**Ceiling-mounted four-axis SCARA arm**

**Who needs it and why**
- Assembly shops whose conveyors and fixtures fill the floor. The arm hangs above the work and picks, presses and turns small parts.
- We expect to build 300 a year.

**Performance**
- Reach 500 mm, with every point of the disc usable, the centre included.
- Swing of at least ±200° at shoulder and elbow; vertical stroke of at least 130 mm; tool roll of one turn each way.
- Payload 5 kg at most, with inertia up to 0.04 kg m² about the roll axis.
- Axis top speeds: 720°/s at shoulder and elbow, 1,000 mm/s vertical, 3,500°/s roll.
- Downward press force 150 N.
- Repeatability 0.02 mm.

**Fits to**
- Two parallel beams, 180 mm clear between them. Each has two M10 threads 194 mm apart and an 8 mm dowel hole midway; the rows are 206 mm apart.
- Up to 230 mm above the beams' underside, without mating plugs, and 800 mm below it with the tool shaft fully down.
- Tools clamp on a 20 mm h7 shank, at least 45 mm long, with a passage of at least 12 mm.
- A separate cabinet with the drives: 220 V single phase, 1,150 W.
- Three 6 mm air lines and ten signal wires for the tool, with no cable outside the arm.

**Constraints**
- Mass up to 30 kg.
- IP40, indoors, in a fenced cell. Nothing may drip on the product; no oil service.
- ISO 10218-1. The tool may not sink when power fails, and can be released by hand.
- Drive parts that wear can be changed without cutting a lead.

**Shop and suppliers**
- Own machining, sheet metal work and assembly. Regular suppliers for castings, forgings, extrusions, mouldings, printed parts, rubber, gears, springs, coatings, electronics and motion components.

# The design

**Reaching the centre**

Links of 300 and 200 mm would leave a dead disc of 100 mm radius, so both links are 250 mm. The forearm must then fold past the first arm. I hang it underneath on a column, and both hinges swing ±225°. A gantry would also reach the centre, but needs rails about a metre long in both directions, and the site offers two beams 180 mm apart.

Folding underneath costs height. At its upper stop the quill's top passes 8 mm under the first arm, and 2 mm if the 6 mm rubber stop pad were crushed flat. Above, the elbow motor's cover sweeps under the mounting flange. The shoulder reducer (46 mm) and a 54 mm spacer leave 100 mm over the arm, of which the cover takes 88. The M10 heads are sunk 8 mm into the flange.

**What the moving mass asks**

Stretched out, 5 kg has 5 × 0.5² = 1.25 kg m² about the shoulder. Allowing 1.75 kg m² for the arm itself, 100 N m gives 33 rad/s², and top speed in 0.4 s. At the elbow the payload has 0.31 kg m²; doubled, 50 N m gives 80 rad/s².

Speed is the harder case. With the shoulder at 720°/s (12.57 rad/s) and the elbow bent square, the payload alone asks 5 × 0.25 × 0.25 × 12.57² = 49 N m of the elbow. Stretched, it pulls outward with 5 × 0.5 × 12.57² = 395 N, about half a metre below the elbow bearing with the quill down: about 200 N m of tilt. Sizing the elbow for that would add mass where the shoulder must swing it. I let the controller slow heavy moves instead.

**Two hinges without play**

A planetary gearbox with 3 arcmin of backlash moves the tool 0.44 mm at 500 mm, against 0.02 mm allowed. Both hinges therefore use hollow strain-wave units with their own crossed-roller bearings: size 32 at the shoulder and size 25 at the elbow, turning at 31:1. They are packed with grease and sealed, so there is no oil to service.

A motor with a solid shaft on the hinge axis would block the leads' way. Each motor stands beside its axis and drives the hollow input by belt.

- Shoulder, 750 W: (2.39 N m × 39/24 × 0.97 − 0.17) × 31 × 0.7 = 78 N m, held to the reducer's 75.
- Elbow, 200 W: (0.637 × 37/20 × 0.97 − 0.11) × 31 × 0.7 = 22 N m.

At 720°/s the motors turn at 6,050 and 6,880 rpm, under their 7,000 limit. All belts have round teeth that fill the pulley gaps, because the encoders sit on the motors and cannot see play behind them.

**One shaft that lifts and turns**

A separate screw beside a splined shaft needs a crosshead, whose thickness adds to 154 mm of travel inside the forearm. A hollow ball screw spline, Ø20 with a 20 mm lead, does both jobs with two rotary nuts. Turning the screw nut lifts; turning both nuts rolls.

The lift motor (100 W, 1.8:1) gives 0.318 × 1.8 × 0.9 × 2π/0.02 = 160 N continuously. At full lift and full roll together it turns at 6,450 rpm.

Roll needs 10:1. Even at 3 mm pitch, one belt from 16 teeth would need a 160-tooth wheel of about Ø153, in a forearm 101 mm wide. A single 3:1 stage would give about 2.4 N m peak and take a second to bring 0.04 kg m² to speed. Two stages, 24:80 and 16:48, give 8 N m and 0.3 s. They also let the motor stand 85 mm behind the elbow, where it balances part of the forearm.

Both of these motors have brakes, since a load would screw the quill down through either nut. The lift brake holds 0.32 × 1.8 × 2π/0.02 = 180 N against about 55 N of quill and payload; the roll brake holds 0.32 × 10 = 3.2 N m against 55 × 0.02/2π = 0.18 N m. A button under the forearm releases both, in a power cut from a battery in the cabinet.

**Castings, skins and small pieces**

The first arm is a closed box. Milled from solid it would start as a 7.8 kg block, and no cutter could hollow it well. At 300 a year I sand cast the arm, base housing, forearm frame and bottom pan in A356, with at least 1° of draft outside, and machine the seats. The frame is an open tray that carries every forearm drive, so the covers carry nothing.

The hump cover over the elbow motor and the two forearm shells are ABS mouldings, with walls of mostly 3 mm. Vacuum forming would not give the shells' inside ribs and screw cups. Two hidden guards are printed, as they do not repay a mould.

Flange, spacer, column and nut bracket are 6061, turned or milled. Reducer covers and countershaft are C45. Motor plates and partitions are laser-cut steel; the motor plates have slots, and an eccentric cam pushes each one to tension its belt.

Motors, reducers, belts, flanged pulleys, bearings, the screw spline and connectors are bought.

**Leads through turning joints**

Power, signals and air enter through a plate on the base. They run down a fixed pipe in each hollow input shaft, which keeps them off metal turning at 3,720 rpm. They are tied at both ends of each joint, so the twist spreads over 292 mm at the shoulder and 278 mm at the elbow: 770 and 810°/m, for robot cable rated at 900. The height allows little more length. The harness is a wear part, made as four plugged looms.

**Building it and opening it again**

Each reducer is built on the bench with its bearings, cover and output piece. The shoulder unit goes under the flange, then come its motor and belt, the first arm, and the elbow unit with its column. The forearm frame is filled on the bench and screwed to the column from below. The first roll belt goes on together with its larger pulley, because both pulleys are flanged. The looms follow, then pan, shells, stop collars, hump cover, housing and connector plate.

To change the shoulder belt, the connector plate lifts 80 mm on its slack and unplugs. Housing, pipe and partition come off, the motor is lifted, and the belt slips over the shoulder loom's free ends. The elbow belt slips over the elbow loom's, which unplugs in the first arm.

**Check against the brief**

- Reach and swing: met, 500 mm with the centre, ±225° (at least ±200°). Hard stops are missed: only software protects the harness from overtwisting. Each hinge needs one that brings it to rest before 250° (0.278 × 900), with a trailing dog, since the swing exceeds one turn; its buffer has to be worked out.
- Stroke and roll: met, 150 mm (at least 130) and ±360° (one turn each way).
- Payload and speeds: each axis reaches its own top speed by motor rpm. Missed in combination: 5 kg cannot be swung at full shoulder speed. Do you need that? It would take a larger, heavier elbow joint, and the shoulder bearing must be checked too: the payload alone tilts it by 395 N × 0.68 m = 270 N m.
- Tool inertia: the drive gives 8/0.04 = 200 rad/s²; the spline nut under 8 N m is to be tested.
- Press force: the drive gives 160 N continuously and 480 N at peak, for 150 N. The joint bearings under the 75 N m of tilt at the shoulder are to be tested.
- Repeatability: to be tested.
- Beams and height: met. Between the beams the base is 160 mm wide (180 clear) and 200 mm high (230 allowed); the quill's end reaches 715 mm below the beams at its stop (800 allowed).
- Tool shank: met, 53 mm free (at least 45) with a 14 mm passage (at least 12).
- Services: three 6 mm air lines and ten wires run inside the arm to outlets under the forearm. Missed from there on: the tool's own leads cross the last 200 to 270 mm to the quill in the open. Is that allowed? If not, a way inside must be worked out.
- Supply: to be tested. The four motors' rated outputs alone add up to 1,150 W, and losses come on top, so they cannot all run at rated power together. The controller holds the mean draw to 1,150 W, which may lengthen cycles; whether the supply bears the peaks, 100 × 12.57 = 1,257 W at the shoulder alone, must be checked.
- Mass: estimated at 27 kg, to be weighed.
- IP40: to be tested with a 1 mm wire. At the quill's opening about 11 mm stays free round the raised shaft, and the whole Ø43 with the shaft down. A shroud, whose gaps are 0.6 mm at most, walls off this opening from belts and plugs and leaves the shaft's passage free, and the fence keeps fingers out. The shaft's ball groove is 1.1 mm deep and would let the wire in past plain nuts, so each nut has a wiper in its outer end. Elsewhere the shells fit the frame with 0.8 mm.
- No drips, no oil service: grease and seals throughout; the seals are to be tested.
- ISO 10218-1: to be assessed, with the stop circuit's performance level, the stopping times and distances, and the missing hinge stops.
- Holding and release: met. The brakes hold the tool when power fails. The button needs the cabinet's 24 V, which a power cut would take away, so a 24 V battery of 1.2 Ah there feeds the button's steady 24 V. An hour of pressing takes 0.6 A × 1 h = 0.6 Ah. A diode keeps the battery off the brake output, or the tool could sink.
- Drive parts changed without cutting a lead: met. For the hinges' belts and reducers the looms unplug and draw out; the motors have plugs, and no lead passes through the quill's nuts or their belts. The first roll belt comes off with its larger pulley and is worked over the lowered pan plate.

The model that follows doesn't have the hinge stops yet. They must be in before it is released.

design.py (build123d, millimetres) builds the pieces and their assembly, and ends with product, the parts list, where each made piece names the folder of its shop programs. Its other words: bodies: what moves as one, the first standing still; joins: how the copies of a body hold; joints: a tree, each at 0 in the pose drawn; stops: copies that meet at the end of a range; couples: gears, screws, belts and cables; cables: drawn only; order: each copy with the way it comes from, and how far; show: about six seconds of the product at work; stands: false if it is held, hung or bolted down; mounted: what a wall, door or bench holds; in_place: wound, tied or threaded where it sits; yearly: how many are made in a year; spec: the ratings, loads, sizes and flows of such a product; aside: pushed off its place meanwhile; drives: what moves each axis; tools: tool points with their payload; unit: two parts of one bought reducer or screw. Part 1 of 4:

FILE: design.py
"""Ceiling-mounted four-axis SCARA: 500 mm reach, 5 kg payload, 27 kg."""

import functools
import itertools
import math
from dataclasses import dataclass

from build123d import *


UP, DOWN = (0, 0, 1), (0, 0, -1)
FORE, AFT, LEFT, RIGHT = (-1, 0, 0), (1, 0, 0), (0, -1, 0), (0, 1, 0)
ON_FLOOR = (Align.CENTER, Align.CENTER, Align.MIN)
HANGING = (Align.CENTER, Align.CENTER, Align.MAX)
FLIP = Rot(180, 0, 0)
PITCH = {3: 0.5, 4: 0.7, 5: 0.8, 6: 1.0}
CLEAR = {3: 3.4, 4: 4.5, 5: 5.5, 6: 6.6, 10: 11}
LEAD_IN = 0.5
EDGE_BREAK = 0.3  # on the milled edges that a hand meets; cut, but not drawn
THIN, MEDIUM, THICK, HEAVY = 1.9, 3.04, 4.76, 6.35  # stock sheet


def circle_of(count, diameter, first=0, x=0):
    """Evenly spaced places on a bolt circle."""
    angles = [math.radians(first + 360 * k / count) for k in range(count)]
    return [(x + diameter / 2 * math.cos(a), diameter / 2 * math.sin(a)) for a in angles]


def both_sides(xs, y):
    return [(x, side * y) for x in xs for side in (-1, 1)]


@dataclass
class Holes:
    """Like holes that enter one face. out points away from that face; a tapped hole is drawn at its major diameter."""
    name: str
    spots: list
    level: float
    d: float
    depth: float
    out: tuple = UP
    kind: str = "drill"  # or "tap", "ream"
    blind: bool = False
    counterbore: tuple = None  # diameter, depth
    countersink: float = 0

    def planes(self):
        return [Plane(spot if len(spot) == 3 else (*spot, self.level), z_dir=self.out) for spot in self.spots]

    def seats(self, above=0):
        """Where the screws' heads bear."""
        return [plane.offset(above - (self.counterbore[1] if self.counterbore else 0)).location for plane in self.planes()]

    @property
    def pilot_depth(self):
        return self.depth + (3 * PITCH[self.d] if self.kind == "tap" and self.blind else 0)


def drill(*groups):
    """Cuts the holes out of the part that is being built."""
    for holes in groups:
        with Locations(*holes.planes()):
            Cylinder(holes.d / 2, holes.depth, align=HANGING, mode=Mode.SUBTRACT)
            if holes.pilot_depth > holes.depth:
                Cylinder((holes.d - PITCH[holes.d]) / 2, holes.pilot_depth, align=HANGING, mode=Mode.SUBTRACT)
            if holes.counterbore:
                Cylinder(holes.counterbore[0] / 2, holes.counterbore[1], align=HANGING, mode=Mode.SUBTRACT)
            if holes.countersink:
                Cone(holes.d / 2, holes.countersink / 2, (holes.countersink - holes.d) / 2, align=HANGING, mode=Mode.SUBTRACT)


def chamfered(corners):
    """A closed (diameter, z) outline; a third number chamfers that corner."""
    out = []
    for k, (d, z, *size) in enumerate(corners):
        for other in (corners[k - 1], corners[(k + 1) % len(corners)]) if size else ():
            run = math.hypot((other[0] - d) / 2, other[1] - z)
            out.append((d + (other[0] - d) * size[0] / run, z + (other[1] - z) * size[0] / run))
        out += [] if size else [(d, z)]
    return out


def section(outside, inside=None):
    """Half the section of a round piece, from its outside and its bore, each as (diameter, z) from the top down."""
    inside = inside or [(0, outside[0][1]), (0, outside[-1][1])]
    with BuildSketch(Plane.XZ) as sketch:
        Polygon(*[(d / 2, z) for d, z in chamfered([*inside, *outside[::-1]])], align=None)
    return sketch.sketch


def rounded(corners, plane=Plane.XY):
    """A polygon from (x, y) or (x, y, radius) corners."""
    area = sum(a[0] * b[1] - a[1] * b[0] for a, b in zip(corners, [*corners[1:], corners[0]]))
    with BuildSketch(plane) as sketch:
        Polygon(*[c[:2] for c in corners[::1 if area > 0 else -1]], align=None)
        for x, y, radius in (c for c in corners if len(c) == 3):
            fillet(sketch.vertices().sort_by_distance((x, y, 0))[0], radius)
    return sketch.sketch


def mirrored(half):
    return [*half, *[(x, -y, *radius) for x, y, *radius in half[::-1]]]


def panel(x0, x1, y0, y1, radius, z=0):
    return rounded([(x0, y0, radius), (x1, y0, radius), (x1, y1, radius), (x0, y1, radius)], Plane.XY.offset(z))


def post(d, z0, z1, spots=((0, 0),), mode=Mode.ADD, taper=0):
    """Round posts or bores from z0 to z1; taper narrows them toward z1, in degrees."""
    with Locations(*[Plane((x, y, z0), z_dir=UP if z1 > z0 else DOWN) for x, y in spots]):
        if taper:
            Cone(d / 2, d / 2 - abs(z1 - z0) * math.tan(math.radians(taper)), abs(z1 - z0), align=ON_FLOOR, mode=mode)
        else:
            Cylinder(d / 2, abs(z1 - z0), align=ON_FLOOR, mode=mode)


def seat(d, mouth, floor, x=0):
    """A bored seat with a lead-in at its mouth."""
    post(d, mouth, floor, [(x, 0)], Mode.SUBTRACT)
    post(d + 2 * LEAD_IN, mouth, mouth + math.copysign(LEAD_IN, floor - mouth), [(x, 0)], Mode.SUBTRACT, 45)


def drafted(sketch, height, angle):
    """The sketch drawn up (or down) with its walls leaning in."""
    base = Plane.XY.offset(sketch.vertices()[0].Z)
    with BuildPart() as part:
        extrude(sketch, abs(height), dir=UP if height > 0 else DOWN)
        draft([f for f in part.faces() if abs(f.normal_at().Z) < 0.5], base, math.copysign(angle, height))
    return part.part


# ---------------------------------------------------------------- axes
LINK = 250
DATUM = 410  # underside of the first arm over the quill's tip; the heights below count from it
SWING, ROLL, STROKE, OVERTRAVEL = 225, 360, 150, 2
RISE = 27  # from the quill as it stands to its upper stop
FALL = STROKE + 2 * OVERTRAVEL - RISE


# ---------------------------------------------------------------- toothed belts with round teeth, which fill their gaps
@dataclass
class Tooth:
    name: str
    pitch: int
    cord: float  # from the pulley's tips to the pitch line
    back: float
    height: float
    radius: float
    edge: float  # radius at the mouth of the pulley's gap


GT5, GT3 = Tooth("5GT", 5, 0.57, 1.88, 1.93, 1.44, 0.5), Tooth("3GT", 3, 0.38, 1.27, 1.14, 0.85, 0.25)
GAP_PLAY = 0.005  # a side


@dataclass
class Stage:
    """A belt stage: teeth of the driving and the driven pulley, the belt's length and width."""
    driver: int
    driven: int
    length: int
    width: int
    tooth: Tooth

    def tip(self, teeth):
        return round(teeth * self.tooth.pitch / math.pi - 2 * self.tooth.cord, 2)

    @property
    def centres(self):
        free = self.length - self.tooth.pitch * (self.driver + self.driven) / 2
        step = self.tooth.pitch / math.pi * (self.driver - self.driven) / 2
        return round((free + math.sqrt(free ** 2 - 8 * step ** 2)) / 4, 1)

    @property
    def lean(self):
        """Of the belt's free runs, in radians."""
        return math.asin((self.tip(self.driven) - self.tip(self.driver)) / 2 / self.centres)

    @property
    def face(self):
        """Width of a pulley without flanges."""
        return self.width + 4


SHOULDER_STAGE = Stage(24, 39, 355, 15, GT5)
ELBOW_STAGE = Stage(20, 37, 320, 9, GT5)
LIFT_STAGE = Stage(20, 36, 340, 9, GT5)
# The roll's peak pulls 78 N in the first belt, which bears about 105. Set to 40 N a run, it loads the motor's shaft with 80 N at 11.5 from its face: 0.9 N m of the 1.56 allowed.
ROLL_STAGE_1 = Stage(24, 80, 564, 9, GT3)
ROLL_STAGE_2 = Stage(16, 48, 430, 15, GT5)  # bears about 3 N m at 1750 rpm; the roll's peak asks 2.8, its rated torque 1
PULLEY_FLANGE, PULLEY_RIM, PULLEY_HUB, PULLEY_SPACER = 1, 2, 8, 4


# ---------------------------------------------------------------- servo motors, 40, 60 and 80 mm frames
@dataclass
class Motor:
    frame: int
    length: int
    flange: int
    pilot: int
    bolt_circle: int
    bolt: int
    bolts: int
    shaft: int
    shaft_length: int
    key: int
    end_screw: int
    plate: float  # thickness of the plate that it stands on
    brake: int = 0
    encoder: int = 18

    @property
    def housing(self):
        return self.length - self.encoder - self.brake

    @property
    def spots(self):
        return circle_of(self.bolts, self.bolt_circle, 45)

    @property
    def end_tap(self):
        return Holes("", [(0, 0)], -self.shaft_length, self.end_screw, 2 * self.end_screw + 6, DOWN, "tap")


SHOULDER_MOTOR = Motor(80, 105, 8, 70, 90, 6, 4, 19, 35, 6, 6, HEAVY)
ELBOW_MOTOR = Motor(60, 72, 7, 50, 70, 5, 4, 14, 30, 5, 5, HEAVY)
LIFT_MOTOR = ROLL_MOTOR = Motor(40, 92, 6, 30, 46, 4, 2, 8, 25, 3, 3, THICK, brake=24)  # a load would screw the quill down through either nut
PLUG = (18, 10, 12)
SHAFT_FLAT = 0.5
SHOULDER_PLATE, ELBOW_PLATE, SMALL_PLATE = (90, 126, 4), (62, 99, 4), (48, 64, 6)  # length, width, corner
TENSION_TRAVEL = 5  # of each motor plate in its slots
CAM, CAM_THROW, CAM_KEY, CAM_KEY_AT = 20, TENSION_TRAVEL / 2, 4, 8  # the eccentric that pushes it there


def cam_spot(x, length, y=-CAM_THROW):
    """Pivot of the cam that bears on the fore edge of a plate of this length about x."""
    return x - (length + CAM) / 2, y


# ---------------------------------------------------------------- catalogue pulleys with two flanges, a hub and a through bore
@dataclass
class Pulley:
    """z = 0 is the middle of its teeth."""
    stage: Stage
    teeth: int
    bore: int
    hub: int
    key: int = 0
    side: int = 1  # of the hub: up or down
    spacer: int = 0  # in the bore, between the motor's shaft and the end washer

    @property
    def half(self):
        return self.stage.width / 2 + 1

    @property
    def ends(self):
        """Its lower and its upper face."""
        return sorted((-self.side * (self.half + PULLEY_FLANGE), self.side * (self.half + PULLEY_HUB)))

    @property
    def screw_z(self):
        return self.side * (self.half + (PULLEY_FLANGE + PULLEY_HUB) / 2)


def motor_pulley(stage, motor, **more):
    return Pulley(stage, stage.driver, motor.shaft, motor.shaft + 11, motor.key, **more)


SHOULDER_PINION, ELBOW_PINION = motor_pulley(SHOULDER_STAGE, SHOULDER_MOTOR), motor_pulley(ELBOW_STAGE, ELBOW_MOTOR)
LIFT_PINION, ROLL_PINION = motor_pulley(LIFT_STAGE, LIFT_MOTOR, spacer=3), motor_pulley(ROLL_STAGE_1, ROLL_MOTOR, side=-1)
END_WASHER = {3: (3.2, 12, 1), 5: (5.3, 20, 1.5), 6: (6.4, 25, 1.5)}  # screwed to the shaft's end; the pulley stands on it, which sets the belt's height


# ---------------------------------------------------------------- in-line plugs of the harness, each with its socket
@dataclass
class InLine:
    """Two rows of crimp contacts."""
    poles: int
    pitch: float
    length: int  # mated

    @property
    def size(self):
        return self.poles / 2 * self.pitch + 1, 2 * self.pitch + 1


POWER_PLUG, ENCODER_PLUG, BRAKE_PLUG, USER_PLUG = InLine(4, 4.2, 33), InLine(8, 3, 25), InLine(4, 3, 25), InLine(10, 3, 25)
LATCH, AIR_COUPLER = (3.4, 2.5, 12), (10.5, 32)
PLUG_OF = {**{f"J{k} {use}": kind for k in (1, 2, 3, 4) for use, kind in (("power", POWER_PLUG), ("encoder", ENCODER_PLUG))}, "brake": BRAKE_PLUG, "user": USER_PLUG}
# They hang under the connector plate, and come out of the hatch with it: x, y, and the height of their tops under the plate.
BASE_PLUGS, BASE_PLUG_DROP = {"J1 power": (-48, 45), "J2 power": (-47, 28), "J3 power": (-33, 27), "J4 power": (-19, 26), "brake": (-5, 25), "J4 encoder": (6, 25),
                              "J3 encoder": (17, 25), "J2 encoder": (28, 25), "J1 encoder": (39, 25), "user": (28, -24)}, 42
# They lie in the first arm, just ahead of its lid: y, z, and the x of their aft ends.
ARM_PLUGS, ARM_PLUG_X = {"J3 power": (44, 16), "user": (44, 33), "J3 encoder": (-44, 18), "air 2": (31, 15), "air 3": (31, 27), "air 1": (31, 39),
                         "J4 power": (-30, 17), "J4 encoder": (-30, 30), "brake": (-30, 42)}, -78
PAN_PLUG = (9, 0, -254)  # the user lead's, in the foot of the column: it comes down with the pan plate


# ---------------------------------------------------------------- strain-wave joints; z = 0 is the mounting face
@dataclass
class Joint:
    lip: int  # the cover's rim
    ring: int  # outer ring of the crossed-roller bearing
    ring_end: int
    ring_circle: int
    inner: int  # its inner ring
    inner_end: int
    spline: int  # circular spline
    spline_end: int
    output_circle: int
    spigot: int
    cup: int  # flexspline
    bolt: int
    shaft: int  # hollow input shaft
    shaft_bore: int
    bearing: int
    seal: int
    pilot: int  # of the cover, in the flange or arm
    deck: int  # thickness of what the joint hangs from
    post_circle: int
    post: int
    pipe: int
    pipe_bore: int
    sheet: float  # of the partition
    stage: Stage

    @property
    def ring_spots(self):
        return circle_of(12, self.ring_circle, 15)

    @property
    def output_spots(self):
        return circle_of(16, self.output_circle)

    @property
    def post_spots(self):
        return [circle_of(1, self.post_circle, angle)[0] for angle in (-100, 100, 180)]

    @property
    def pipe_spots(self):
        return circle_of(3, self.pipe + 10, 60)

    @property
    def hub(self):
        return self.shaft + 10

    @property
    def cover_hub(self):
        return self.bearing + 9

    @property
    def low_bearing(self):
        return self.spline_end - 8 - BEARING_WIDTH

    @property
    def low_seal(self):
        return self.low_bearing - 1 - SEAL_WIDTH

    @property
    def bush(self):
        return self.low_seal - BUSH

    @property
    def partition(self):
        return self.deck + self.post


SHOULDER = Joint(lip=142, ring=138, ring_end=-26, ring_circle=128, inner=107, inner_end=-40, spline=112, spline_end=-46, output_circle=98, spigot=88, cup=81,
                 bolt=5, shaft=45, shaft_bore=38, bearing=58, seal=52, pilot=84, deck=20, post_circle=96, post=40, pipe=36, pipe_bore=32, sheet=THICK, stage=SHOULDER_STAGE)
ELBOW = Joint(lip=114, ring=110, ring_end=-22, ring_circle=102, inner=83, inner_end=-24, spline=85, spline_end=-31, output_circle=76, spigot=70, cup=63,
              bolt=4, shaft=35, shaft_bore=29, bearing=47, seal=42, pilot=70, deck=10, post_circle=83, post=45, pipe=27, pipe_bore=24, sheet=THIN, stage=ELBOW_STAGE)
REDUCER_RATIO = 30  # to the flexspline; the circular spline turns at 31:1
LIP, COVER_WEB, BRIM, SPIGOT = 4.5, 3, 2.5, 4
BEARING_WIDTH, SEAL_WIDTH, HIGH_BEARING, COVER_PILOT, COVER_TOP, SHIM, BUSH = 7, 4, 10, 9, 22, 0.5, 5
INPUT_BELT, INPUT_TOP = 41, 44  # middle of the belt, end of the shaft
PIPE_FLANGE, CORD, FIT, PRESS = 3, 1.5, 0.04, 0.02
FLEX_WALL, FLEX_RELIEF = 0.8, 1  # the cover stands off the flexspline's diaphragm, whose root moves 0.2 each way
LINER, LINER_END = 0.5, 2

# ---------------------------------------------------------------- base
FLANGE_Z, FLANGE_X, FLANGE_Y, FLANGE_CORNER = 158, (-80, 170), 120, 10
FLANGE_TOP = FLANGE_Z + SHOULDER.deck
HOUSING_X, HOUSING_Y, HOUSING_HEIGHT, HOUSING_LEAN, HOUSING_CORNER = (-66, 154), 80, 167, 2.75, 5
HOUSING_WALL, HOUSING_ROOF, HOUSING_LIP = 4, 7, (12, 4)
HATCH, PANEL_RIM, PANEL_CORNER = (-44, 48, -60, 60), 9, 6  # the connector plate closes the hatch, and lifts out with the cell
POWER_AT, SIGNAL_AT, USER_AT = (-13, 33), (18, 33), (28, -12)
AIR_IN = [(x, -14) for x in (-32, -13, 6)]
CONNECTOR, POWER_THREAD, SIGNAL_THREAD, SOCKET_THREAD, AIR_THREAD = (28, 30), 24, 20, 16, 12
RAIL_X, RAIL_WIDTH, RAIL_HEIGHT, RAIL_Y = (-62, 46), 14, 40, 53
RAIL_SCREWS, RAIL_TAPS = (-12, 12), (-32, 32)
EARTH_AT, PANEL_EARTH, LUG = (70, 68), (-38, 40), (15, 0.8)
BOARD, BOARD_CORNER, BOARD_POST, BOARD_INSET = (56, 36, 1.6), 2, 8, 4
BATTERY_BOARD_AT, BOARD_SPACER, HOLDER_AT, HOLDER = (2, -40), 6, (-8, 6), (57, 17, 12)
EARTH_BAR_AT, EARTH_BAR, EARTH_WAYS, EARTH_WAY_PITCH, EARTH_BAR_SCREWS = (2, 55), (74, 8, 9), 10, 6, (-33, 33)

# The flange is bolted up under two beams; the heads are sunk, since the hump sweeps under them.
MOUNT_HOLES = Holes("MOUNTING HOLES M10", both_sides((-52, 142), 103), 0, CLEAR[10], SHOULDER.deck, DOWN, counterbore=(18, 8))
MOUNT_DOWELS = Holes("MOUNTING DOWELS 8 H7", both_sides((45,), 103), SHOULDER.deck, 8, SHOULDER.deck, kind="ream")
FLANGE_RING_HOLES = Holes("SHOULDER RING SCREWS", SHOULDER.ring_spots, SHOULDER.deck, CLEAR[5], SHOULDER.deck, counterbore=(9.5, 6))
# Zeros: a 4 mm rod drops through the flange into the first arm; an angle gauge pins the arm to the column's collar; the flat on the quill is set square to the frame's nose pad,
# and the lift is set with a gauge block between the frame and the lower collar
ZERO_PIN, SHOULDER_ZERO, ELBOW_ZERO, COLLAR_ZERO_Z = 4, [(-74.5, 0)], (62 - LINK, 0), -39.5
FLANGE_ZERO = Holes("ZERO PIN 4 H7", SHOULDER_ZERO, SHOULDER.deck, ZERO_PIN, SHOULDER.deck, kind="ream")
HOUSING_ZERO = Holes("ZERO PIN", SHOULDER_ZERO, HOUSING_LIP[1], CLEAR[ZERO_PIN], HOUSING_LIP[1])
LIP_SPOTS = both_sides((HOUSING_X[0] - HOUSING_LIP[0] / 2, HOUSING_X[1] + HOUSING_LIP[0] / 2), 55)
FLANGE_TAPS = [
    Holes("HOUSING SCREWS M3", LIP_SPOTS, SHOULDER.deck, 3, 8, kind="tap", blind=True),
    Holes("POSTS AND EARTH M4", [*SHOULDER.post_spots, EARTH_AT], SHOULDER.deck, 4, 10, kind="tap", blind=True),
    Holes("MOTOR RAILS M6", both_sides([SHOULDER_STAGE.centres + x for x in RAIL_SCREWS], RAIL_Y), SHOULDER.deck, 6, 13, kind="tap", blind=True)]
HOUSING_HOLES = Holes("LIP SCREWS", LIP_SPOTS, HOUSING_LIP[1], CLEAR[3], HOUSING_LIP[1], countersink=6.72)
PLATE_SPOTS = both_sides((HATCH[0] - PANEL_RIM / 2, HATCH[1] + PANEL_RIM / 2), 52)
CONNECTOR_PLATE_HOLES = Holes("PLATE SCREWS", PLATE_SPOTS, MEDIUM, CLEAR[4], MEDIUM)
HATCH_TAPS = Holes("CONNECTOR PLATE M4", PLATE_SPOTS, HOUSING_HEIGHT, 4, HOUSING_ROOF, kind="tap")
PANEL_EARTH_HOLE = Holes("EARTH SCREW", [PANEL_EARTH], MEDIUM, CLEAR[4], MEDIUM)
RAIL_HOLES = Holes("FIXING SCREWS", [(x, 0) for x in RAIL_SCREWS], RAIL_HEIGHT, CLEAR[6], RAIL_HEIGHT, counterbore=(11, 20))
RAIL_THREADS = Holes("MOTOR PLATE M6", [(x, 0) for x in RAIL_TAPS], RAIL_HEIGHT, 6, 15, kind="tap", blind=True)
RAIL_CAM = Holes("TENSION CAM M4", [cam_spot(0, SHOULDER_PLATE[0], 0)], RAIL_HEIGHT, 4, 10, kind="tap", blind=True)
BOARD_SPOTS = both_sides((BOARD_INSET - BOARD[0] / 2, BOARD[0] / 2 - BOARD_INSET), BOARD[1] / 2 - BOARD_INSET)
BATTERY_BOARD_SPOTS = [(BATTERY_BOARD_AT[0] + x, BATTERY_BOARD_AT[1] + y) for x, y in BOARD_SPOTS]
HOLDER_SCREWS = (-15, 15)
PANEL_TAPS = Holes("BOARD, CELL AND EARTH BAR M3", [*BATTERY_BOARD_SPOTS, *[(at[0] + x, at[1]) for at, xs in ((HOLDER_AT, HOLDER_SCREWS), (EARTH_BAR_AT, EARTH_BAR_SCREWS)) for x in xs]],
                   MEDIUM, 3, MEDIUM, kind="tap")
CLAMP_AT, CLAMP_POST, CLAMP_REACH, CLAMP_TAB, MOTOR_LEAD = (16, 52), 80, 11, 1.6, 7  # P-clip of the J1 motor's lead
SHOULDER_PARTITION = mirrored([(48, 34, 4), (26, 34, 4), (26, 60, 6), (-56, 60, 6)])

# ---------------------------------------------------------------- first arm; its origin is on the shoulder axis
ARM_WIDTH, ARM_HEIGHT, CAST_DRAFT, CAST_FILLET = 131, 58, 1, 3
ARM_ROOM, ARM_FLOOR, ARM_DECK = 120, 6, 7
ARM_BOSS, ARM_BOSS_Z, ARM_OPENING, ARM_ACCESS, ARM_LID, ARM_LID_RING = 102, 46, 111, 96, 116, 12
ARM_RIB, ARM_RIB_Y, MOTOR_WINDOW = (5, 8), 20, 66
GALLERY_X, GALLERY_WALL = (47, 110), (34, 39)  # from the elbow axis: walls between the J2 belt and the leads
SPACER, SPACER_PILOT, SPACER_BORE = 116, 64, 56
SPACER_HEIGHT = FLANGE_Z + SHOULDER.spline_end - ARM_HEIGHT
ELBOW_MOTOR_X = ELBOW_STAGE.centres - LINK
HUMP_WIDTH, HUMP_END, HUMP_CORNER, HUMP_LIP, HUMP_EDGE = 111, 125, 10, (8.5, 3), 4
HUMP_ROOF = [(-75, 23), (-5, 44, 160), (59, 88, 30), (140, 88)]  # from the elbow axis and the arm's top
PLASTIC, MOULD_DRAFT = 3, 0.6
ROOT = PLASTIC / 2  # radius in the mouldings' inside corners
HUMP_SCREW_Y = 60
HUMP_SPOTS = [(-HUMP_SCREW_Y, 0), *both_sides((0, 108), HUMP_SCREW_Y)]
HUMP_HOLES = Holes("LIP SCREWS", HUMP_SPOTS, HUMP_LIP[1], 3.8, HUMP_LIP[1])
ARM_SCREW_SPOTS, ARM_DOWEL, ARM_EARTH, LID_SPOTS = circle_of(8, 76, 22.5), [(38, 0)], [circle_of(1, 76, angle)[0] for angle in (135, -135)], circle_of(6, 106)
ELBOW_PLATE_SLOTS = both_sides((-18, 18), 42)
ELBOW_CAM = cam_spot(ELBOW_MOTOR_X, ELBOW_PLATE[0], -42)
SKIRT_X, SKIRT_HALF, SKIRT_DEPTH, SKIRT_ROOT = (4, 42), 32, 22, 29  # the elbow partition is folded down on each side of the belt
ELBOW_PARTITION = [(SKIRT_X[1], SKIRT_ROOT), (0, SKIRT_ROOT), (0, 49, 4), (-15, 49, 8), (-50, 10, 12)]  # half of it
BRACKET_FOOT, BRACKET_WIDTH, BRACKET_SCREWS, BRACKET_SPACER = 30, 22, (18.5, 26), PIPE_FLANGE
SHOULDER_TIE_HEIGHT, ELBOW_TIE_HEIGHT = 68, 10  # over the bracket's foot
TIE, TIE_HOLE, TIE_HOLE_X, WRAP = (4.8, 1.2), 6, 5.5, (12, 1)  # strap and the tape under it: width, thickness
SHOULDER_BUNDLE, ELBOW_BUNDLE = 13.5, 11.5  # radius over the tape
TIE_MOUNT, TIE_MOUNT_SCREW, ARM_TIE_X = (16, 12, 6), -8, -35

SPACER_HOLES = Holes("OUTPUT SCREWS", SHOULDER.output_spots, 0, CLEAR[5], SPACER_HEIGHT, DOWN, counterbore=(9.5, 34))
SPACER_TAPS = Holes("ARM SCREWS M6", ARM_SCREW_SPOTS, 0, 6, 15, DOWN, "tap", True)
SPACER_DOWEL = Holes("DOWEL 6 H7", ARM_DOWEL, 0, 6, 10, DOWN, "ream", True)
ARM_SCREW_HOLES = Holes("SPACER SCREWS", ARM_SCREW_SPOTS, ARM_BOSS_Z, CLEAR[6], ARM_HEIGHT - ARM_BOSS_Z, DOWN)
ARM_RING_HOLES = Holes("ELBOW RING SCREWS", [(x - LINK, y) for x, y in ELBOW.ring_spots], 0, 4.3, ELBOW.deck, DOWN)
ARM_TOP_HOLES = [
    Holes("DOWEL 6 H7", ARM_DOWEL, ARM_HEIGHT, 6, 8.5, kind="ream", blind=True),
    Holes("ZERO PIN 4 H7", SHOULDER_ZERO, ARM_HEIGHT, ZERO_PIN, 4, kind="ream", blind=True),
    Holes("EARTH M4", ARM_EARTH, ARM_HEIGHT, 4, ARM_HEIGHT - ARM_BOSS_Z, kind="tap"),
    Holes("HUMP SCREWS M3", [(x - LINK, y) for x, y in HUMP_SPOTS], ARM_HEIGHT, 3, 7, kind="tap", blind=True),
    Holes("MOTOR PLATE AND CAM M4", [*[(ELBOW_MOTOR_X + x, y) for x, y in ELBOW_PLATE_SLOTS], ELBOW_CAM], ARM_HEIGHT, 4, ARM_DECK, kind="tap"),
    Holes("TIE MOUNT M3", [(ARM_TIE_X + TIE_MOUNT_SCREW, 0)], ARM_HEIGHT, 3, ARM_HEIGHT - ARM_BOSS_Z, kind="tap")]
ARM_UNDER_HOLES = [
    Holes("LID SCREWS M3", LID_SPOTS, MEDIUM, 3, ARM_LID_RING - MEDIUM, DOWN, "tap"),
    Holes("PARTITION POSTS M4", [(x - LINK, y) for x, y in ELBOW.post_spots], 0, 4, ELBOW.deck, DOWN, "tap")]
ARM_ZERO = Holes("ZERO GAUGE 4 H7", [ELBOW_ZERO], 0, ZERO_PIN, 5, DOWN, "ream", True)
LID_HOLES = Holes("LID SCREWS", LID_SPOTS, 0, CLEAR[3], MEDIUM, DOWN, countersink=6.72)

# ---------------------------------------------------------------- forearm; its origin is on the elbow axis, at the frame's underside
FOREARM_Z = -284
COLLAR, COLLAR_END, COLLAR_TOP, NECK = 100, -55, 88, 65
COLLAR_SEAT, COLLAR_RING_BORE, COLLAR_RING_TOP, RING_PRESS = -50, 90, -45, 0.08  # no tool reaches a recess beside the neck, so the rim round the screws' heads is a ring of its own
COLUMN_BORE, COLUMN_WINDOW, COLUMN_WINDOW_Z = 40, (52, 22), -214
COLUMN_TIE_Y, COLUMN_TIE_Z = 8, -206  # level with the windows, through which it is threaded
FRAME_HEIGHT, FRAME_FLOOR, FRAME_PAD, FRAME_WALL, FRAME_BOSS, COLUMN_SEAT = 32, 9.5, 8, 5.5, 78, 27
SHELL_HEIGHT, TAIL, TAIL_CORNER, SEAM = 194, 156, 16, 14
BAND, BAND_HEIGHT, WAIST, BARREL, BARREL_BLEND = 50.5, 36, 49, 63.5, 8  # half widths at the rim
FOOT_BLEND, FOOT_BLEND_HEIGHT = 30, 15  # at the rim a wider blend runs into the barrel, and ends in a ledge
CROWN_NOSE, CROWN_FLUSH, CROWN_TAIL, CROWN_EDGE = 44.5, (-108, -92), 46.5, 4
ROOF_RADIUS, ROOF_CREST, TAIL_SLOPE = 800, -60, [(72, 194, 10), (165, 131)]
LEDGE, FRONT_LEDGE, REAR_LEDGE = 7, [(-310, 102), (-260, 102, 120), (165, 202)], [(-310, 76), (165, 141)]
QUILL_BOSS, QUILL_BOSS_TOP, QUILL_OPENING, NECK_OPENING = 51, 188, 43, 106
QUILL_BOSS_WALL, WELL_DEPTH, WELL_HOLE, WELL_ROUND = 2.1, 5, 80, 3.3  # the neck's opening is a well with a floor
GUARD, GUARD_STRETCH, GUARD_SQUEEZE = (97, 4), 1.5, 0.5
GUARD_Z = SHELL_HEIGHT - WELL_DEPTH - PLASTIC - GUARD[1] + GUARD_SQUEEZE
NOSE_PAD, NOSE_PAD_X = (32, 15), -301
NOSE_LEAN = 3  # of the pad's sides and the shell's notch round them, where the mould's halves shut on each other
RIM_SCREWS, RIM_SCREW_Z = (-234, -149, -64, 105), 22
SEAM_SCREWS, SEAM_SCREW_Y, SEAM_FLANGE, SEAM_POCKET = (58, 122, 186), 55.5, 4, 6.5
SHELL_PLAY = 0.8  # round the frame as cast; a 1 mm wire stays out
RIM_PAD, RIM_PAD_Y = (14, 28), 46.9  # milled faces that the shells are screwed to
FRAME_EARTH = circle_of(1, 84, -60)
FRAME_HALF, FRAME_BARREL = BAND - PLASTIC - SHELL_PLAY, BARREL - PLASTIC - SHELL_PLAY
PAN_HALF, PAN_X, PAN_BARREL, PAN_CORNER, PAN_DEPTH, PAN_WALL = 45, (-166, 122), 59, 10, 28, 4
PAN_SPOTS = [*both_sides((-35,), 38), *both_sides((54, 114), 37)]  # the front pair stands where the pan widens, clear of the first J4 belt
AIR_OUT = [(-20, -12), (-46, 0), (-20, 12)]
USER_OUT, BUTTON_AT = (22, 0), (-64, -12)
PRINTED_WALL, DUCT_X, DUCT_DEPTH, DUCT_FLOOR, DUCT_PLAY, DUCT_SPOTS = 1.6, (-73, 37), 22.5, 2, 2.5, [(-30, 0), (30, 0)]
FLOOR_HOLE, FLOOR_HOLE_X = 14, -49
ROLL_SEAT, ROLL_WINDOW = 2, (48, 43, 5)  # the J4 motor stands through the floor, on a plate that is sunk into the frame's underside
PAN_RELIEF = (83, 18)  # milled round the flanges of the counter pulley: width, depth
COUNTER_X = ROLL_STAGE_2.centres - LINK
ROLL_MOTOR_X = COUNTER_X + ROLL_STAGE_1.centres
LIFT_MOTOR_X = LIFT_STAGE.centres - LINK
BRAKE_BOARD_X = -77
SMALL_PLATE_SLOTS = both_sides((-15, 15), 25.5)
COUNTER_SLOTS, COUNTER_HOUSING_FLATS = both_sides((0,), 25), 38
COUNTER_CAM, ROLL_CAM, LIFT_CAM = cam_spot(COUNTER_X, COUNTER_HOUSING_FLATS), cam_spot(ROLL_MOTOR_X, SMALL_PLATE[0], CAM_THROW), cam_spot(LIFT_MOTOR_X, SMALL_PLATE[0])
COLUMN_SPOTS, COLUMN_DOWEL = circle_of(8, 53, 22.5), [(0, -26.5)]
BRIDGE_X, BRIDGE_HALF, BRIDGE_LEG, BRIDGE_HEIGHT, BRIDGE_DECK = (-288, -125), 44, (-212, 34.5), 50, 10  # nut bracket
BRIDGE_SPOTS, BRIDGE_DOWELS, BRIDGE_WINDOW = both_sides((-207, -139), 39), both_sides((-175,), 39), 38
BRIDGE_DOWEL_DEPTH, DOWEL_SLOT = 8, (5.5, 5.02)  # one dowel places the bracket; the other only clocks it, in a slot that points at the first

# ---------------------------------------------------------------- quill: ball screw spline 20 x 20 with two rotary nuts
QUILL, QUILL_BORE, QUILL_LEAD, QUILL_TIP, QUILL_LENGTH, GROOVE_START = 20, 14, 20, -DATUM, 375, 63  # under the lower collar the tool clamps on a seat of 20 h7
BALL, GROOVE_CIRCLE = 3.2, 21
WIPER = (26, 3)  # in the outer end of each nut: outside, height
NUT_FLANGE, NUT_FLANGE_HEIGHT, NUT_PILOT, NUT_BODY, SLEEVE, SLEEVE_END = 72, 6, 56, 43.5, 35, -314
NUT_RING_SPOTS, NUT_FACE_SPOTS = circle_of(6, 64, 30), circle_of(6, 33)
STOP, STOP_HEIGHT, STOP_SLIT, STOP_SCREW_X, PAD, PAD_HEIGHT = 40, 10, 1.5, 14, 34, 6
BUFFER, SNAP_WIRE, SNAP_DEPTH = (34, 10), 2, 3  # each collar bears on a snap ring DIN 7993 A 20, whose middle lies so far inside its outer face
TOOL_FLAT = (8, 30)  # from the tip
SHROUD_BORE, SHROUD_SKIRT, SHROUD_EAR, SHROUD_GAP = STOP + 2.4, (NUT_FLANGE + 0.6, 12), (9, 3), 0.6
SHROUD_SPOTS = [circle_of(1, 88, angle)[0] for angle in (-32, 32)]
SPLINE_RING_Z = FOREARM_Z + FRAME_PAD
SCREW_RING_Z = FOREARM_Z + FRAME_HEIGHT + BRIDGE_HEIGHT
SPLINE_FACE, SCREW_FACE = -253, -214  # where the pulleys sit on the nuts
QUILL_TOP = QUILL_TIP + QUILL_LENGTH
SCREW_NUT_TOP = QUILL_TOP - STOP_HEIGHT - BUFFER[1] - FALL
LOW_STOP_Z = SLEEVE_END - PAD_HEIGHT - RISE  # the lower collar's upper face
SNAP_LEVELS = (LOW_STOP_Z - STOP_HEIGHT + SNAP_DEPTH, QUILL_TOP - SNAP_DEPTH)
COUNTER_SHAFT, COUNTER_BEARING, COUNTER_BARREL, COUNTER_FLANGE = 10, (26, 8), 34, 6
COUNTER_SPAN, COUNTER_ENDS = (-7, 19), (-32, 50)  # over the bearings and over the shaft, from the frame's pad
COUNTER_PINION, COUNTER_PULLEY = Pulley(ROLL_STAGE_2, ROLL_STAGE_2.driver, COUNTER_SHAFT, 21), Pulley(ROLL_STAGE_1, ROLL_STAGE_1.driven, COUNTER_SHAFT, 24, side=-1)
ROLL_BELT_1 = FOREARM_Z + FRAME_PAD + COUNTER_SPAN[0] - PULLEY_SPACER - COUNTER_PULLEY.ends[1]
ROLL_BELT_2, LIFT_BELT = SPLINE_FACE + ROLL_STAGE_2.face / 2, SCREW_FACE - LIFT_STAGE.width / 2

COLLAR_HOLES = Holes("OUTPUT SCREWS", ELBOW.output_spots, COLLAR_SEAT, 4.3, ELBOW.spline_end - COLLAR_SEAT, DOWN)  # tightened with a 250 mm bit, before the frame goes on
COLLAR_ZERO = Holes("ZERO GAUGE 4 H7", [(COLLAR / 2, 0, COLLAR_ZERO_Z)], 0, ZERO_PIN, 5, AFT, "ream", True)
COLUMN_TIE_HOLES = Holes("CABLE TIE", [(x, NECK / 2, COLUMN_TIE_Z) for x in (-TIE_HOLE_X, TIE_HOLE_X)], 0, TIE_HOLE, 16, RIGHT)
COLUMN_FOOT = FOREARM_Z + COLUMN_SEAT
COLUMN_TAPS = Holes("FRAME SCREWS M6", COLUMN_SPOTS, COLUMN_FOOT, 6, 13, DOWN, "tap", True)
COLUMN_DOWEL_HOLE = Holes("DOWEL 5 H7", COLUMN_DOWEL, COLUMN_FOOT, 5, 8, DOWN, "ream", True)
FRAME_COLUMN_HOLES = Holes("COLUMN SCREWS", COLUMN_SPOTS, 0, CLEAR[6], COLUMN_SEAT, DOWN, counterbore=(11, 8))
FRAME_UNDER_HOLES = [
    FRAME_COLUMN_HOLES,
    Holes("PAN SCREWS M4", PAN_SPOTS, 0, 4, FRAME_FLOOR + 1, DOWN, "tap"),
    Holes("J4 MOTOR PLATE AND CAM M4", [ROLL_CAM, *[(ROLL_MOTOR_X + x, y) for x, y in SMALL_PLATE_SLOTS]], ROLL_SEAT, 4, FRAME_FLOOR - ROLL_SEAT, DOWN, "tap"),
    Holes("LEAD DUCT M3", DUCT_SPOTS, 0, 3, 8, DOWN, "tap", True)]
BRAKE_BOARD_SPOTS = [(BRAKE_BOARD_X + y, x) for x, y in BOARD_SPOTS]
FRAME_TOP_HOLES = [
    Holes("COLUMN DOWEL 5 H7", COLUMN_DOWEL, COLUMN_SEAT, 5, 8, kind="ream", blind=True),
    Holes("BRACKET DOWELS 5 H7", BRIDGE_DOWELS, FRAME_HEIGHT, 5, 8, kind="ream", blind=True),
    Holes("NUT BRACKET M5", BRIDGE_SPOTS, FRAME_HEIGHT, 5, 12, kind="tap", blind=True),
    Holes("EARTH M4", FRAME_EARTH, FRAME_HEIGHT, 4, 10, kind="tap", blind=True),
    Holes("SPLINE NUT M4", [(x - LINK, y) for x, y in NUT_RING_SPOTS], FRAME_PAD, 4, FRAME_PAD, kind="tap"),
    Holes("COUNTERSHAFT HOUSING M5", [(COUNTER_X + x, y) for x, y in COUNTER_SLOTS], FRAME_PAD, 5, FRAME_PAD, kind="tap"),
    Holes("COUNTERSHAFT CAM M4", [COUNTER_CAM], FRAME_PAD, 4, FRAME_PAD, kind="tap"),
    Holes("BOARD POSTS M3", BRAKE_BOARD_SPOTS, FRAME_FLOOR, 3, FRAME_FLOOR, kind="tap", counterbore=(8, FRAME_FLOOR - FRAME_PAD)),
    Holes("AIR TUBE AND BUTTON LEAD", [(FLOOR_HOLE_X, 0)], FRAME_FLOOR, FLOOR_HOLE, FRAME_FLOOR)]
RIM_FACE = BAND - RIM_SCREW_Z * math.tan(math.radians(CAST_DRAFT))
FRAME_SIDE_HOLES = [
    *[Holes("SHELL SCREWS M3", [(x, out[1] * RIM_PAD_Y, RIM_SCREW_Z) for x in RIM_SCREWS], 0, 3, FRAME_WALL + 2, out, "tap") for out in (LEFT, RIGHT)],
    Holes("CAMERA BRACKET M4", [(NOSE_PAD_X, y, NOSE_PAD[1] / 2) for y in (-10, 10)], 0, 4, 7, FORE, "tap", True)]
FRONT_RIM_HOLES, REAR_RIM_HOLES = ([Holes("RIM SCREWS", [(x, out[1] * (RIM_FACE + 0.06), RIM_SCREW_Z) for x in xs], 0, CLEAR[3], PLASTIC + 1, out, countersink=6.72)
                                    for out in (LEFT, RIGHT)] for xs in (RIM_SCREWS[:3], RIM_SCREWS[3:]))
SEAM_SPOTS = [(y, z) for y in (-SEAM_SCREW_Y, SEAM_SCREW_Y) for z in SEAM_SCREWS]
INSERT_HOLES = Holes("SEAM INSERTS", [(SEAM, y, z) for y, z in SEAM_SPOTS], 0, 4, SEAM_FLANGE + 3, AFT, blind=True)
SEAM_HOLES = Holes("SEAM SCREWS", [(SEAM + 24, y, z) for y, z in SEAM_SPOTS], 0, 3.6, 24, AFT, counterbore=(SEAM_POCKET, 24 - SEAM_FLANGE))
PAN_HOLES = Holes("PAN SCREWS", PAN_SPOTS, 0, CLEAR[4], PAN_DEPTH)
PAN_PLATE_HOLES = Holes("PAN SCREWS", PAN_SPOTS, 0, CLEAR[4], THIN, DOWN)
BRIDGE_HOLES = Holes("FIXING SCREWS", BRIDGE_SPOTS, BRIDGE_HEIGHT, CLEAR[5], BRIDGE_HEIGHT)
BRIDGE_TAPS = [
    Holes("SCREW NUT, CAM AND MOTOR PLATE M4", [*[(x - LINK, y) for x, y in NUT_RING_SPOTS], LIFT_CAM, *[(LIFT_MOTOR_X + x, y) for x, y in SMALL_PLATE_SLOTS]], BRIDGE_HEIGHT, 4, BRIDGE_DECK, kind="tap"),
    Holes("QUILL SHROUD M3", [(x - LINK, y) for x, y in SHROUD_SPOTS], BRIDGE_HEIGHT, 3, BRIDGE_DECK, kind="tap")]
SHROUD_HOLES = Holes("SHROUD SCREWS", SHROUD_SPOTS, SHROUD_EAR[1], CLEAR[3], SHROUD_EAR[1])
DUCT_HOLES = Holes("DUCT SCREWS", DUCT_SPOTS, -DUCT_FLOOR, CLEAR[3], DUCT_FLOOR, DOWN)
BRIDGE_DOWEL_HOLE = Holes("DOWEL 5 H7", BRIDGE_DOWELS[:1], 0, 5, BRIDGE_DOWEL_DEPTH, DOWN, "ream", True)
STOP_SCREW = Holes("CLAMP SCREW", [(STOP_SCREW_X, -18, STOP_HEIGHT / 2)], 0, CLEAR[4], 18, LEFT, counterbore=(7.5, 12))
STOP_THREAD = Holes("CLAMP THREAD M4", [(STOP_SCREW_X, 0, STOP_HEIGHT / 2)], 0, 4, 17, LEFT, "tap")


# ================================================================ base
def make_flange():
    with BuildPart() as part:
        extrude(panel(*FLANGE_X, -FLANGE_Y, FLANGE_Y, FLANGE_CORNER), SHOULDER.deck)
        seat(SHOULDER.pilot, 0, SHOULDER.deck)
        drill(MOUNT_HOLES, MOUNT_DOWELS, FLANGE_ZERO, FLANGE_RING_HOLES, *FLANGE_TAPS)
    return part.part


def hood(inset, z0, z1):
    """The tapered block of the base housing, or by inset inside it."""
    inset += z0 * math.tan(math.radians(HOUSING_LEAN))
    foot = rounded(mirrored([(HOUSING_X[0] + inset, HOUSING_Y - inset), (HOUSING_X[1] - inset, HOUSING_Y - inset)]), Plane.XY.offset(z0))
    with BuildPart() as part:
        add(drafted(foot, z1 - z0, HOUSING_LEAN))
        fillet(part.edges().group_by(Axis.Z)[1], HOUSING_CORNER)
    return part.part


def housing_lips(stock=0):
    lean = stock * math.tan(math.radians(HOUSING_LEAN))
    reach, half = HOUSING_LIP[0] + lean, HOUSING_Y - 1 + lean
    return panel(HOUSING_X[0] - reach, HOUSING_X[1] + reach, -half, half, 4, -stock)


def housing_outside(stock=0):
    """With a lip at each end; stock is left on its foot and its top."""
    with BuildPart() as part:
        add(hood(0, -stock, HOUSING_HEIGHT + stock))
        add(drafted(housing_lips(stock), HOUSING_LIP[1] + stock, HOUSING_LEAN))
    return part.part


def housing_room(stock=0):
    ceiling = HOUSING_HEIGHT - HOUSING_ROOF
    with BuildPart() as part:
        add(hood(HOUSING_WALL, -stock, ceiling))
        fillet(part.edges().group_by(Axis.Z)[-1], CAST_FILLET)
    return part.part


def housing_window():
    return panel(*HATCH, PANEL_CORNER, HOUSING_HEIGHT - HOUSING_ROOF)


def make_housing():
    with BuildPart() as part:
        add(housing_outside())
        add(housing_room(), mode=Mode.SUBTRACT)
        extrude(housing_window(), HOUSING_ROOF, mode=Mode.SUBTRACT)
        drill(HOUSING_HOLES, HOUSING_ZERO, HATCH_TAPS)
    return part.part


def make_connector_plate():
    with BuildPart() as part:
        extrude(panel(HATCH[0] - PANEL_RIM, HATCH[1] + PANEL_RIM, HATCH[2] - PANEL_RIM, HATCH[3] + PANEL_RIM, PANEL_CORNER), MEDIUM)
        for thread, spots in ((POWER_THREAD, (POWER_AT,)), (SIGNAL_THREAD, (SIGNAL_AT,)), (SOCKET_THREAD, (USER_AT,)), (AIR_THREAD, AIR_IN)):
            post(thread + 0.4, 0, MEDIUM, spots, Mode.SUBTRACT)
        drill(CONNECTOR_PLATE_HOLES, PANEL_EARTH_HOLE, PANEL_TAPS)
    return part.part


def rail_outline():
    return rounded(mirrored([(x, RAIL_WIDTH / 2) for x in RAIL_X]))


def make_motor_rail():
    with BuildPart() as part:
        extrude(rail_outline(), RAIL_HEIGHT)
        drill(RAIL_HOLES, RAIL_THREADS, RAIL_CAM)
    return part.part


def motor_taps(motor):
    return Holes("MOTOR SCREWS", motor.spots, motor.plate, motor.bolt, motor.plate, kind="tap")


def make_motor_plate(motor, length, width, corner, slots, screw):
    """The motor slides with it to tension its belt."""
    with BuildPart() as part:
        with BuildSketch():
            RectangleRounded(length, width, corner)
            Circle(motor.pilot / 2 + 0.1, mode=Mode.SUBTRACT)
            with Locations(*slots):
                SlotCenterToCenter(TENSION_TRAVEL, CLEAR[screw], mode=Mode.SUBTRACT)
        extrude(amount=motor.plate)
        drill(motor_taps(motor))
    return part.part


def make_shoulder_motor_plate():
    return make_motor_plate(SHOULDER_MOTOR, *SHOULDER_PLATE, both_sides(RAIL_TAPS, RAIL_Y), 6)


def make_elbow_motor_plate():
    return make_motor_plate(ELBOW_MOTOR, *ELBOW_PLATE, ELBOW_PLATE_SLOTS, 4)


def make_small_motor_plate():
    return make_motor_plate(ROLL_MOTOR, *SMALL_PLATE, SMALL_PLATE_SLOTS, 4)


def make_tension_cam():
    """Turned with a hexagon key until the belt has its tension, then clamped by its screw"""
    with BuildPart() as part:
        with BuildSketch():
            with Locations((0, CAM_THROW)):
                Circle(CAM / 2)
            Circle(4.3 / 2, mode=Mode.SUBTRACT)
            with Locations((0, CAM_KEY_AT)):
                RegularPolygon(CAM_KEY / 2 + 0.1, 6, major_radius=False, mode=Mode.SUBTRACT)
        extrude(amount=MEDIUM)
    return part.part


def bracket_spots(joint):
    """The harness bracket's leg stands at the pipe's mouth."""
    return [(joint.pipe_bore / 2 + x, 0) for x in BRACKET_SCREWS]


def partition_taps(joint):
    spots = {3: [*joint.pipe_spots, *bracket_spots(joint)], **({4: [CLAMP_AT]} if joint is SHOULDER else {})}
    return [Holes(f"TAPPED M{d}", spots[d], joint.sheet, d, joint.sheet, kind="tap") for d in spots]


def make_partition(joint):
    """Carries the cable pipe and the harness bracket, and keeps the harness off the belt."""
    skirt = [(SKIRT_ROOT, 0), (SKIRT_HALF, 0, THIN), (SKIRT_HALF, -SKIRT_DEPTH), (SKIRT_HALF + THIN, -SKIRT_DEPTH), (SKIRT_HALF + THIN, THIN, 2 * THIN), (SKIRT_ROOT, THIN)]
    with BuildPart() as part:
        extrude(rounded(SHOULDER_PARTITION if joint is SHOULDER else mirrored(ELBOW_PARTITION)), joint.sheet)
        for side in (-1, 1) if joint is ELBOW else ():
            extrude(rounded([(side * y, *rest) for y, *rest in skirt], Plane.YZ.offset(SKIRT_X[0])), SKIRT_X[1] - SKIRT_X[0])
        post(joint.pipe + 0.5, 0, joint.sheet, mode=Mode.SUBTRACT)
        post(CLEAR[4], 0, joint.sheet, joint.post_spots, Mode.SUBTRACT)
        drill(*partition_taps(joint))
    return part.part


def make_shoulder_partition():
    return make_partition(SHOULDER)


def make_elbow_partition():
    return make_partition(ELBOW)

def make_board():
    with BuildPart() as part:
        with BuildSketch():
            RectangleRounded(*BOARD[:2], BOARD_CORNER)
            with Locations(*BOARD_SPOTS):
                Circle(1.6, mode=Mode.SUBTRACT)
        extrude(amount=BOARD[2])
    return part.part


def make_battery_board():
    return make_board()


def make_brake_board():
    return make_board()


# ================================================================ the made pieces of the two strain-wave joints
def cover_profile(joint):
    shoulder, hub, relief, rim = HIGH_BEARING + BEARING_WIDTH, joint.cover_hub, FLEX_RELIEF - COVER_WEB, joint.inner + 2
    return ([(hub, COVER_TOP, 1), (hub, COVER_PILOT), (joint.pilot - FIT, COVER_PILOT, LEAD_IN), (joint.pilot - FIT, 0), (joint.lip, 0), (joint.lip, -LIP, LEAD_IN)],
            [(joint.shaft + 1, COVER_TOP), (joint.shaft + 1, shoulder + 1), (joint.seal, shoulder + 1), (joint.seal, shoulder, 0.3), (joint.bearing - PRESS, shoulder),
             (joint.bearing - PRESS, relief, LEAD_IN), (rim, relief), (rim, -COVER_WEB), (joint.ring + FIT, -COVER_WEB), (joint.ring + FIT, -LIP, 0.3)])


def cover_holes(joint):
    return Holes("RING SCREWS", joint.ring_spots, 0, CLEAR[joint.bolt], COVER_WEB)


def make_cover(joint):
    """Centres the reducer, clamps the flexspline by its rim only, and holds the sealed upper bearing; the case breathes through the gap round the shaft."""
    with BuildPart() as part:
        revolve(section(*cover_profile(joint)))
        drill(cover_holes(joint))
    return part.part


def make_shoulder_cover():
    return make_cover(SHOULDER)


def make_elbow_cover():
    return make_cover(ELBOW)


def output_bore(joint, shift):
    """Seats for the circular spline, the lower input bearing on its shim, and the seal over the pipe's bush."""
    recess = joint.spline_end - SPIGOT - 0.1
    return [(d, z + shift, *c) for d, z, *c in [(joint.spigot + FIT, joint.spline_end, 0.3), (joint.spigot + FIT, recess), (joint.bearing - PRESS, recess, LEAD_IN),
                                                (joint.bearing - PRESS, joint.low_bearing - SHIM), (joint.seal, joint.low_bearing - SHIM, 0.3), (joint.seal, joint.bush)]]


def pipe_profile(joint):
    end = joint.bush - 2 - joint.partition - joint.sheet
    return ([(joint.pipe + 18, PIPE_FLANGE, LEAD_IN), (joint.pipe + 18, 0), (joint.pipe, 0), (joint.pipe, end, 0.3)],
            [(joint.pipe_bore, PIPE_FLANGE, 1), (joint.pipe_bore, end, LEAD_IN)])


def pipe_holes(joint):
    return Holes("PIPE SCREWS", joint.pipe_spots, PIPE_FLANGE, CLEAR[3], PIPE_FLANGE)


def make_pipe(joint):
    with BuildPart() as part:
        revolve(section(*pipe_profile(joint)))
        drill(pipe_holes(joint))
    return part.part


def make_shoulder_pipe():
    return make_pipe(SHOULDER)


def make_elbow_pipe():
    return make_pipe(ELBOW)


def bush_profile(joint):
    """Keeps the free end of the pipe off the input shaft; the seal holds it down in its seat"""
    return ([(joint.seal - 0.1, BUSH), (joint.seal - 0.1, 0, 0.3)],
            [(joint.shaft + 2, BUSH), (joint.shaft + 2, BUSH - 1), (joint.pipe + 0.3, BUSH - 1, LEAD_IN), (joint.pipe + 0.3, 0)])


def make_bush(joint):
    with BuildPart() as part:
        revolve(section(*bush_profile(joint)))
    return part.part


def make_shoulder_bush():
    return make_bush(SHOULDER)


def make_elbow_bush():
    return make_bush(ELBOW)


# ================================================================ pulleys and belts
def gap_side(stage, teeth):
    """One side of the gap on +x: its floor, where the flank meets the rounded edge, and where that meets the tips."""
    tooth, tip = stage.tooth, stage.tip(teeth) / 2
    r, middle, edge = tooth.radius + GAP_PLAY, tip - tooth.height + tooth.radius, tip - tooth.edge
    angle = math.acos((middle ** 2 + edge ** 2 - (r + tooth.edge) ** 2) / (2 * middle * edge))
    centre, out = Vector(middle, 0), Vector(math.cos(angle), math.sin(angle))
    return Vector(middle - r, 0), centre + (out * edge - centre).normalized() * r, out * tip


def toothed(stage, teeth, z):
    """A pulley's outline, on the plane z."""
    floor, flank, mouth = gap_side(stage, teeth)
    back_flank, back_mouth = Vector(flank.X, -flank.Y), Vector(mouth.X, -mouth.Y)
    with BuildLine() as pitch:
        RadiusArc(back_mouth, back_flank, -stage.tooth.edge)
        ThreePointArc(back_flank, floor, flank)
        RadiusArc(flank, mouth, -stage.tooth.edge)
        RadiusArc(mouth, back_mouth.rotate(Axis.Z, 360 / teeth), -stage.tip(teeth) / 2)
    with BuildSketch(Plane.XY.offset(z)) as sketch:
        make_face([edge.rotate(Axis.Z, 360 * k / teeth) for k in range(teeth) for edge in pitch.edges()])
    return sketch.sketch


def set_screw_holes(hub, bore, z, d):
    """Two set screws, a quarter turn apart, on the shaft's flats."""
    return [Holes("SET SCREW", [(out[0] * hub / 2, out[1] * hub / 2, z)], 0, d, (hub - bore) / 2 + 1, out, "tap") for out in (FORE, LEFT)]


def input_pulley_profile(joint):
    """z = 0 is the middle of the belt; a shoulder rests on the end of the shaft."""
    half, tip, hub = joint.stage.width / 2 + 1, joint.stage.tip(joint.stage.driven), joint.hub
    foot, end = -half - PULLEY_HUB - 1, INPUT_TOP - INPUT_BELT
    return ([(tip, half), (tip, -half), (hub, -half), (hub, foot, LEAD_IN)],
            [(joint.shaft_bore + 1, half), (joint.shaft_bore + 1, end), (joint.shaft + 0.02, end), (joint.shaft + 0.02, foot, LEAD_IN)])


def input_pulley_holes(joint):
    return set_screw_holes(joint.hub, joint.shaft, -joint.stage.width / 2 - 5.5, 4)


def make_pulley(profile, stage, holes):
    outside, inside = profile
    (tip, top), bottom = outside[0], outside[-1][1]
    with BuildPart() as part:
        revolve(section([(d + (d == tip), *rest) for d, *rest in outside], inside))
        extrude(toothed(stage, stage.driven, bottom), top - bottom, dir=UP, mode=Mode.INTERSECT)
        drill(*holes)
    return part.part


def make_shoulder_pulley():
    return make_pulley(input_pulley_profile(SHOULDER), SHOULDER_STAGE, input_pulley_holes(SHOULDER))


def make_elbow_pulley():
    return make_pulley(input_pulley_profile(ELBOW), ELBOW_STAGE, input_pulley_holes(ELBOW))


def nut_pulley_profile(stage):
    """Sits over the nut's body, which centres it; z = 0 is the nut's face."""
    return ([(stage.tip(stage.driven), stage.face), (stage.tip(stage.driven), -1.5)],
            [(QUILL + 2, stage.face, LEAD_IN), (QUILL + 2, 0), (NUT_BODY + 0.02, 0), (NUT_BODY + 0.02, -1.5, 0.3)])


def nut_pulley_holes(stage):
    return Holes("NUT SCREWS", NUT_FACE_SPOTS, stage.face, CLEAR[4], stage.face, counterbore=(7.5, stage.face - 9))


def make_screw_pulley():
    return make_pulley(nut_pulley_profile(LIFT_STAGE), LIFT_STAGE, [nut_pulley_holes(LIFT_STAGE)])


def make_spline_pulley():
    return make_pulley(nut_pulley_profile(ROLL_STAGE_2), ROLL_STAGE_2, [nut_pulley_holes(ROLL_STAGE_2)])


def hub_holes(pulley):
    """One set screw opposite a key, or else two."""
    return set_screw_holes(pulley.hub, pulley.bore, pulley.screw_z, 4)[:1 if pulley.key else 2]


def make_flanged_pulley(pulley):
    """Bore and keyway run through."""
    stage, half, (foot, top) = pulley.stage, pulley.half, pulley.ends
    with BuildPart() as part:
        extrude(toothed(stage, pulley.teeth, -half), 2 * half, dir=UP)
        for side in (-1, 1):
            post(stage.tip(pulley.teeth) + 2 * PULLEY_RIM, side * half, side * (half + PULLEY_FLANGE))
        post(pulley.hub, pulley.side * half, pulley.side * (half + PULLEY_HUB))
        post(pulley.bore + 0.02, foot, top, mode=Mode.SUBTRACT)
        if pulley.key:
            with Locations((pulley.bore / 2, 0, foot)):
                Box(pulley.key - 0.4, pulley.key + 0.02, top - foot, align=ON_FLOOR, mode=Mode.SUBTRACT)
        drill(*hub_holes(pulley))
    return part.part


def make_belt(stage):
    """Round the driven pulley at the origin and the driver on +x; teeth are drawn on the free runs only"""
    r0, r1, c, tooth = stage.tip(stage.driven) / 2, stage.tip(stage.driver) / 2, stage.centres, stage.tooth
    nx, ny, run = math.sin(stage.lean), math.cos(stage.lean), c * math.cos(stage.lean)
    first, last = (math.ceil(math.sqrt(2 * r * tooth.height) + tooth.radius) for r in (r0, r1))

    def loop(out):
        a, b = r0 + out, r1 + out
        with BuildSketch() as sketch:
            with BuildLine():
                ThreePointArc((a * nx, a * ny), (-a, 0), (a * nx, -a * ny))
                Line((a * nx, -a * ny), (c + b * nx, -b * ny))
                ThreePointArc((c + b * nx, -b * ny), (c + b, 0), (c + b * nx, b * ny))
                Line((c + b * nx, b * ny), (a * nx, a * ny))
            make_face()
        return sketch.sketch

    with BuildPart() as part:
        with BuildSketch():
            add(loop(tooth.back))
            add(loop(0), mode=Mode.SUBTRACT)
            r = r0 - tooth.height + tooth.radius
            with Locations(*[(r * nx + s * ny, side * (r * ny - s * nx)) for s in range(first, int(run) - last, tooth.pitch) for side in (-1, 1)]):
                Circle(tooth.radius)
        extrude(amount=stage.width / 2, both=True)
    return part.part


# ================================================================ first arm
SPACER_PROFILE = ([(SPACER, SPACER_HEIGHT, LEAD_IN), (SPACER, 0, LEAD_IN), (SPACER_PILOT - FIT, 0), (SPACER_PILOT - FIT, -SPIGOT, LEAD_IN)],
                  [*output_bore(SHOULDER, FLANGE_Z - ARM_HEIGHT), (SHOULDER.shaft + 2, FLANGE_Z - ARM_HEIGHT + SHOULDER.bush), (SHOULDER.shaft + 2, 26),
                   (SPACER_BORE, 26), (SPACER_BORE, -SPIGOT, 1)])


def make_spacer():
    with BuildPart() as part:
        revolve(section(*SPACER_PROFILE))
        drill(SPACER_HOLES, SPACER_TAPS, SPACER_DOWEL)
    return part.part


def stadium(x0, x1, width, z=0):
    """Round ends about x0 and x1."""
    with BuildSketch(Plane.XY.offset(z)) as sketch:
        with Locations(((x0 + x1) / 2, 0)):
            SlotCenterToCenter(x1 - x0, width)
    return sketch.sketch


def disc(d, x=0, y=0, z=0):
    with BuildSketch(Plane.XY.offset(z)) as sketch:
        with Locations((x, y)):
            Circle(d / 2)
    return sketch.sketch


def arm_outside(stock=0):
    return drafted(stadium(-LINK, 0, ARM_WIDTH + 2 * stock * math.tan(math.radians(CAST_DRAFT)), -stock), ARM_HEIGHT + 2 * stock, CAST_DRAFT)
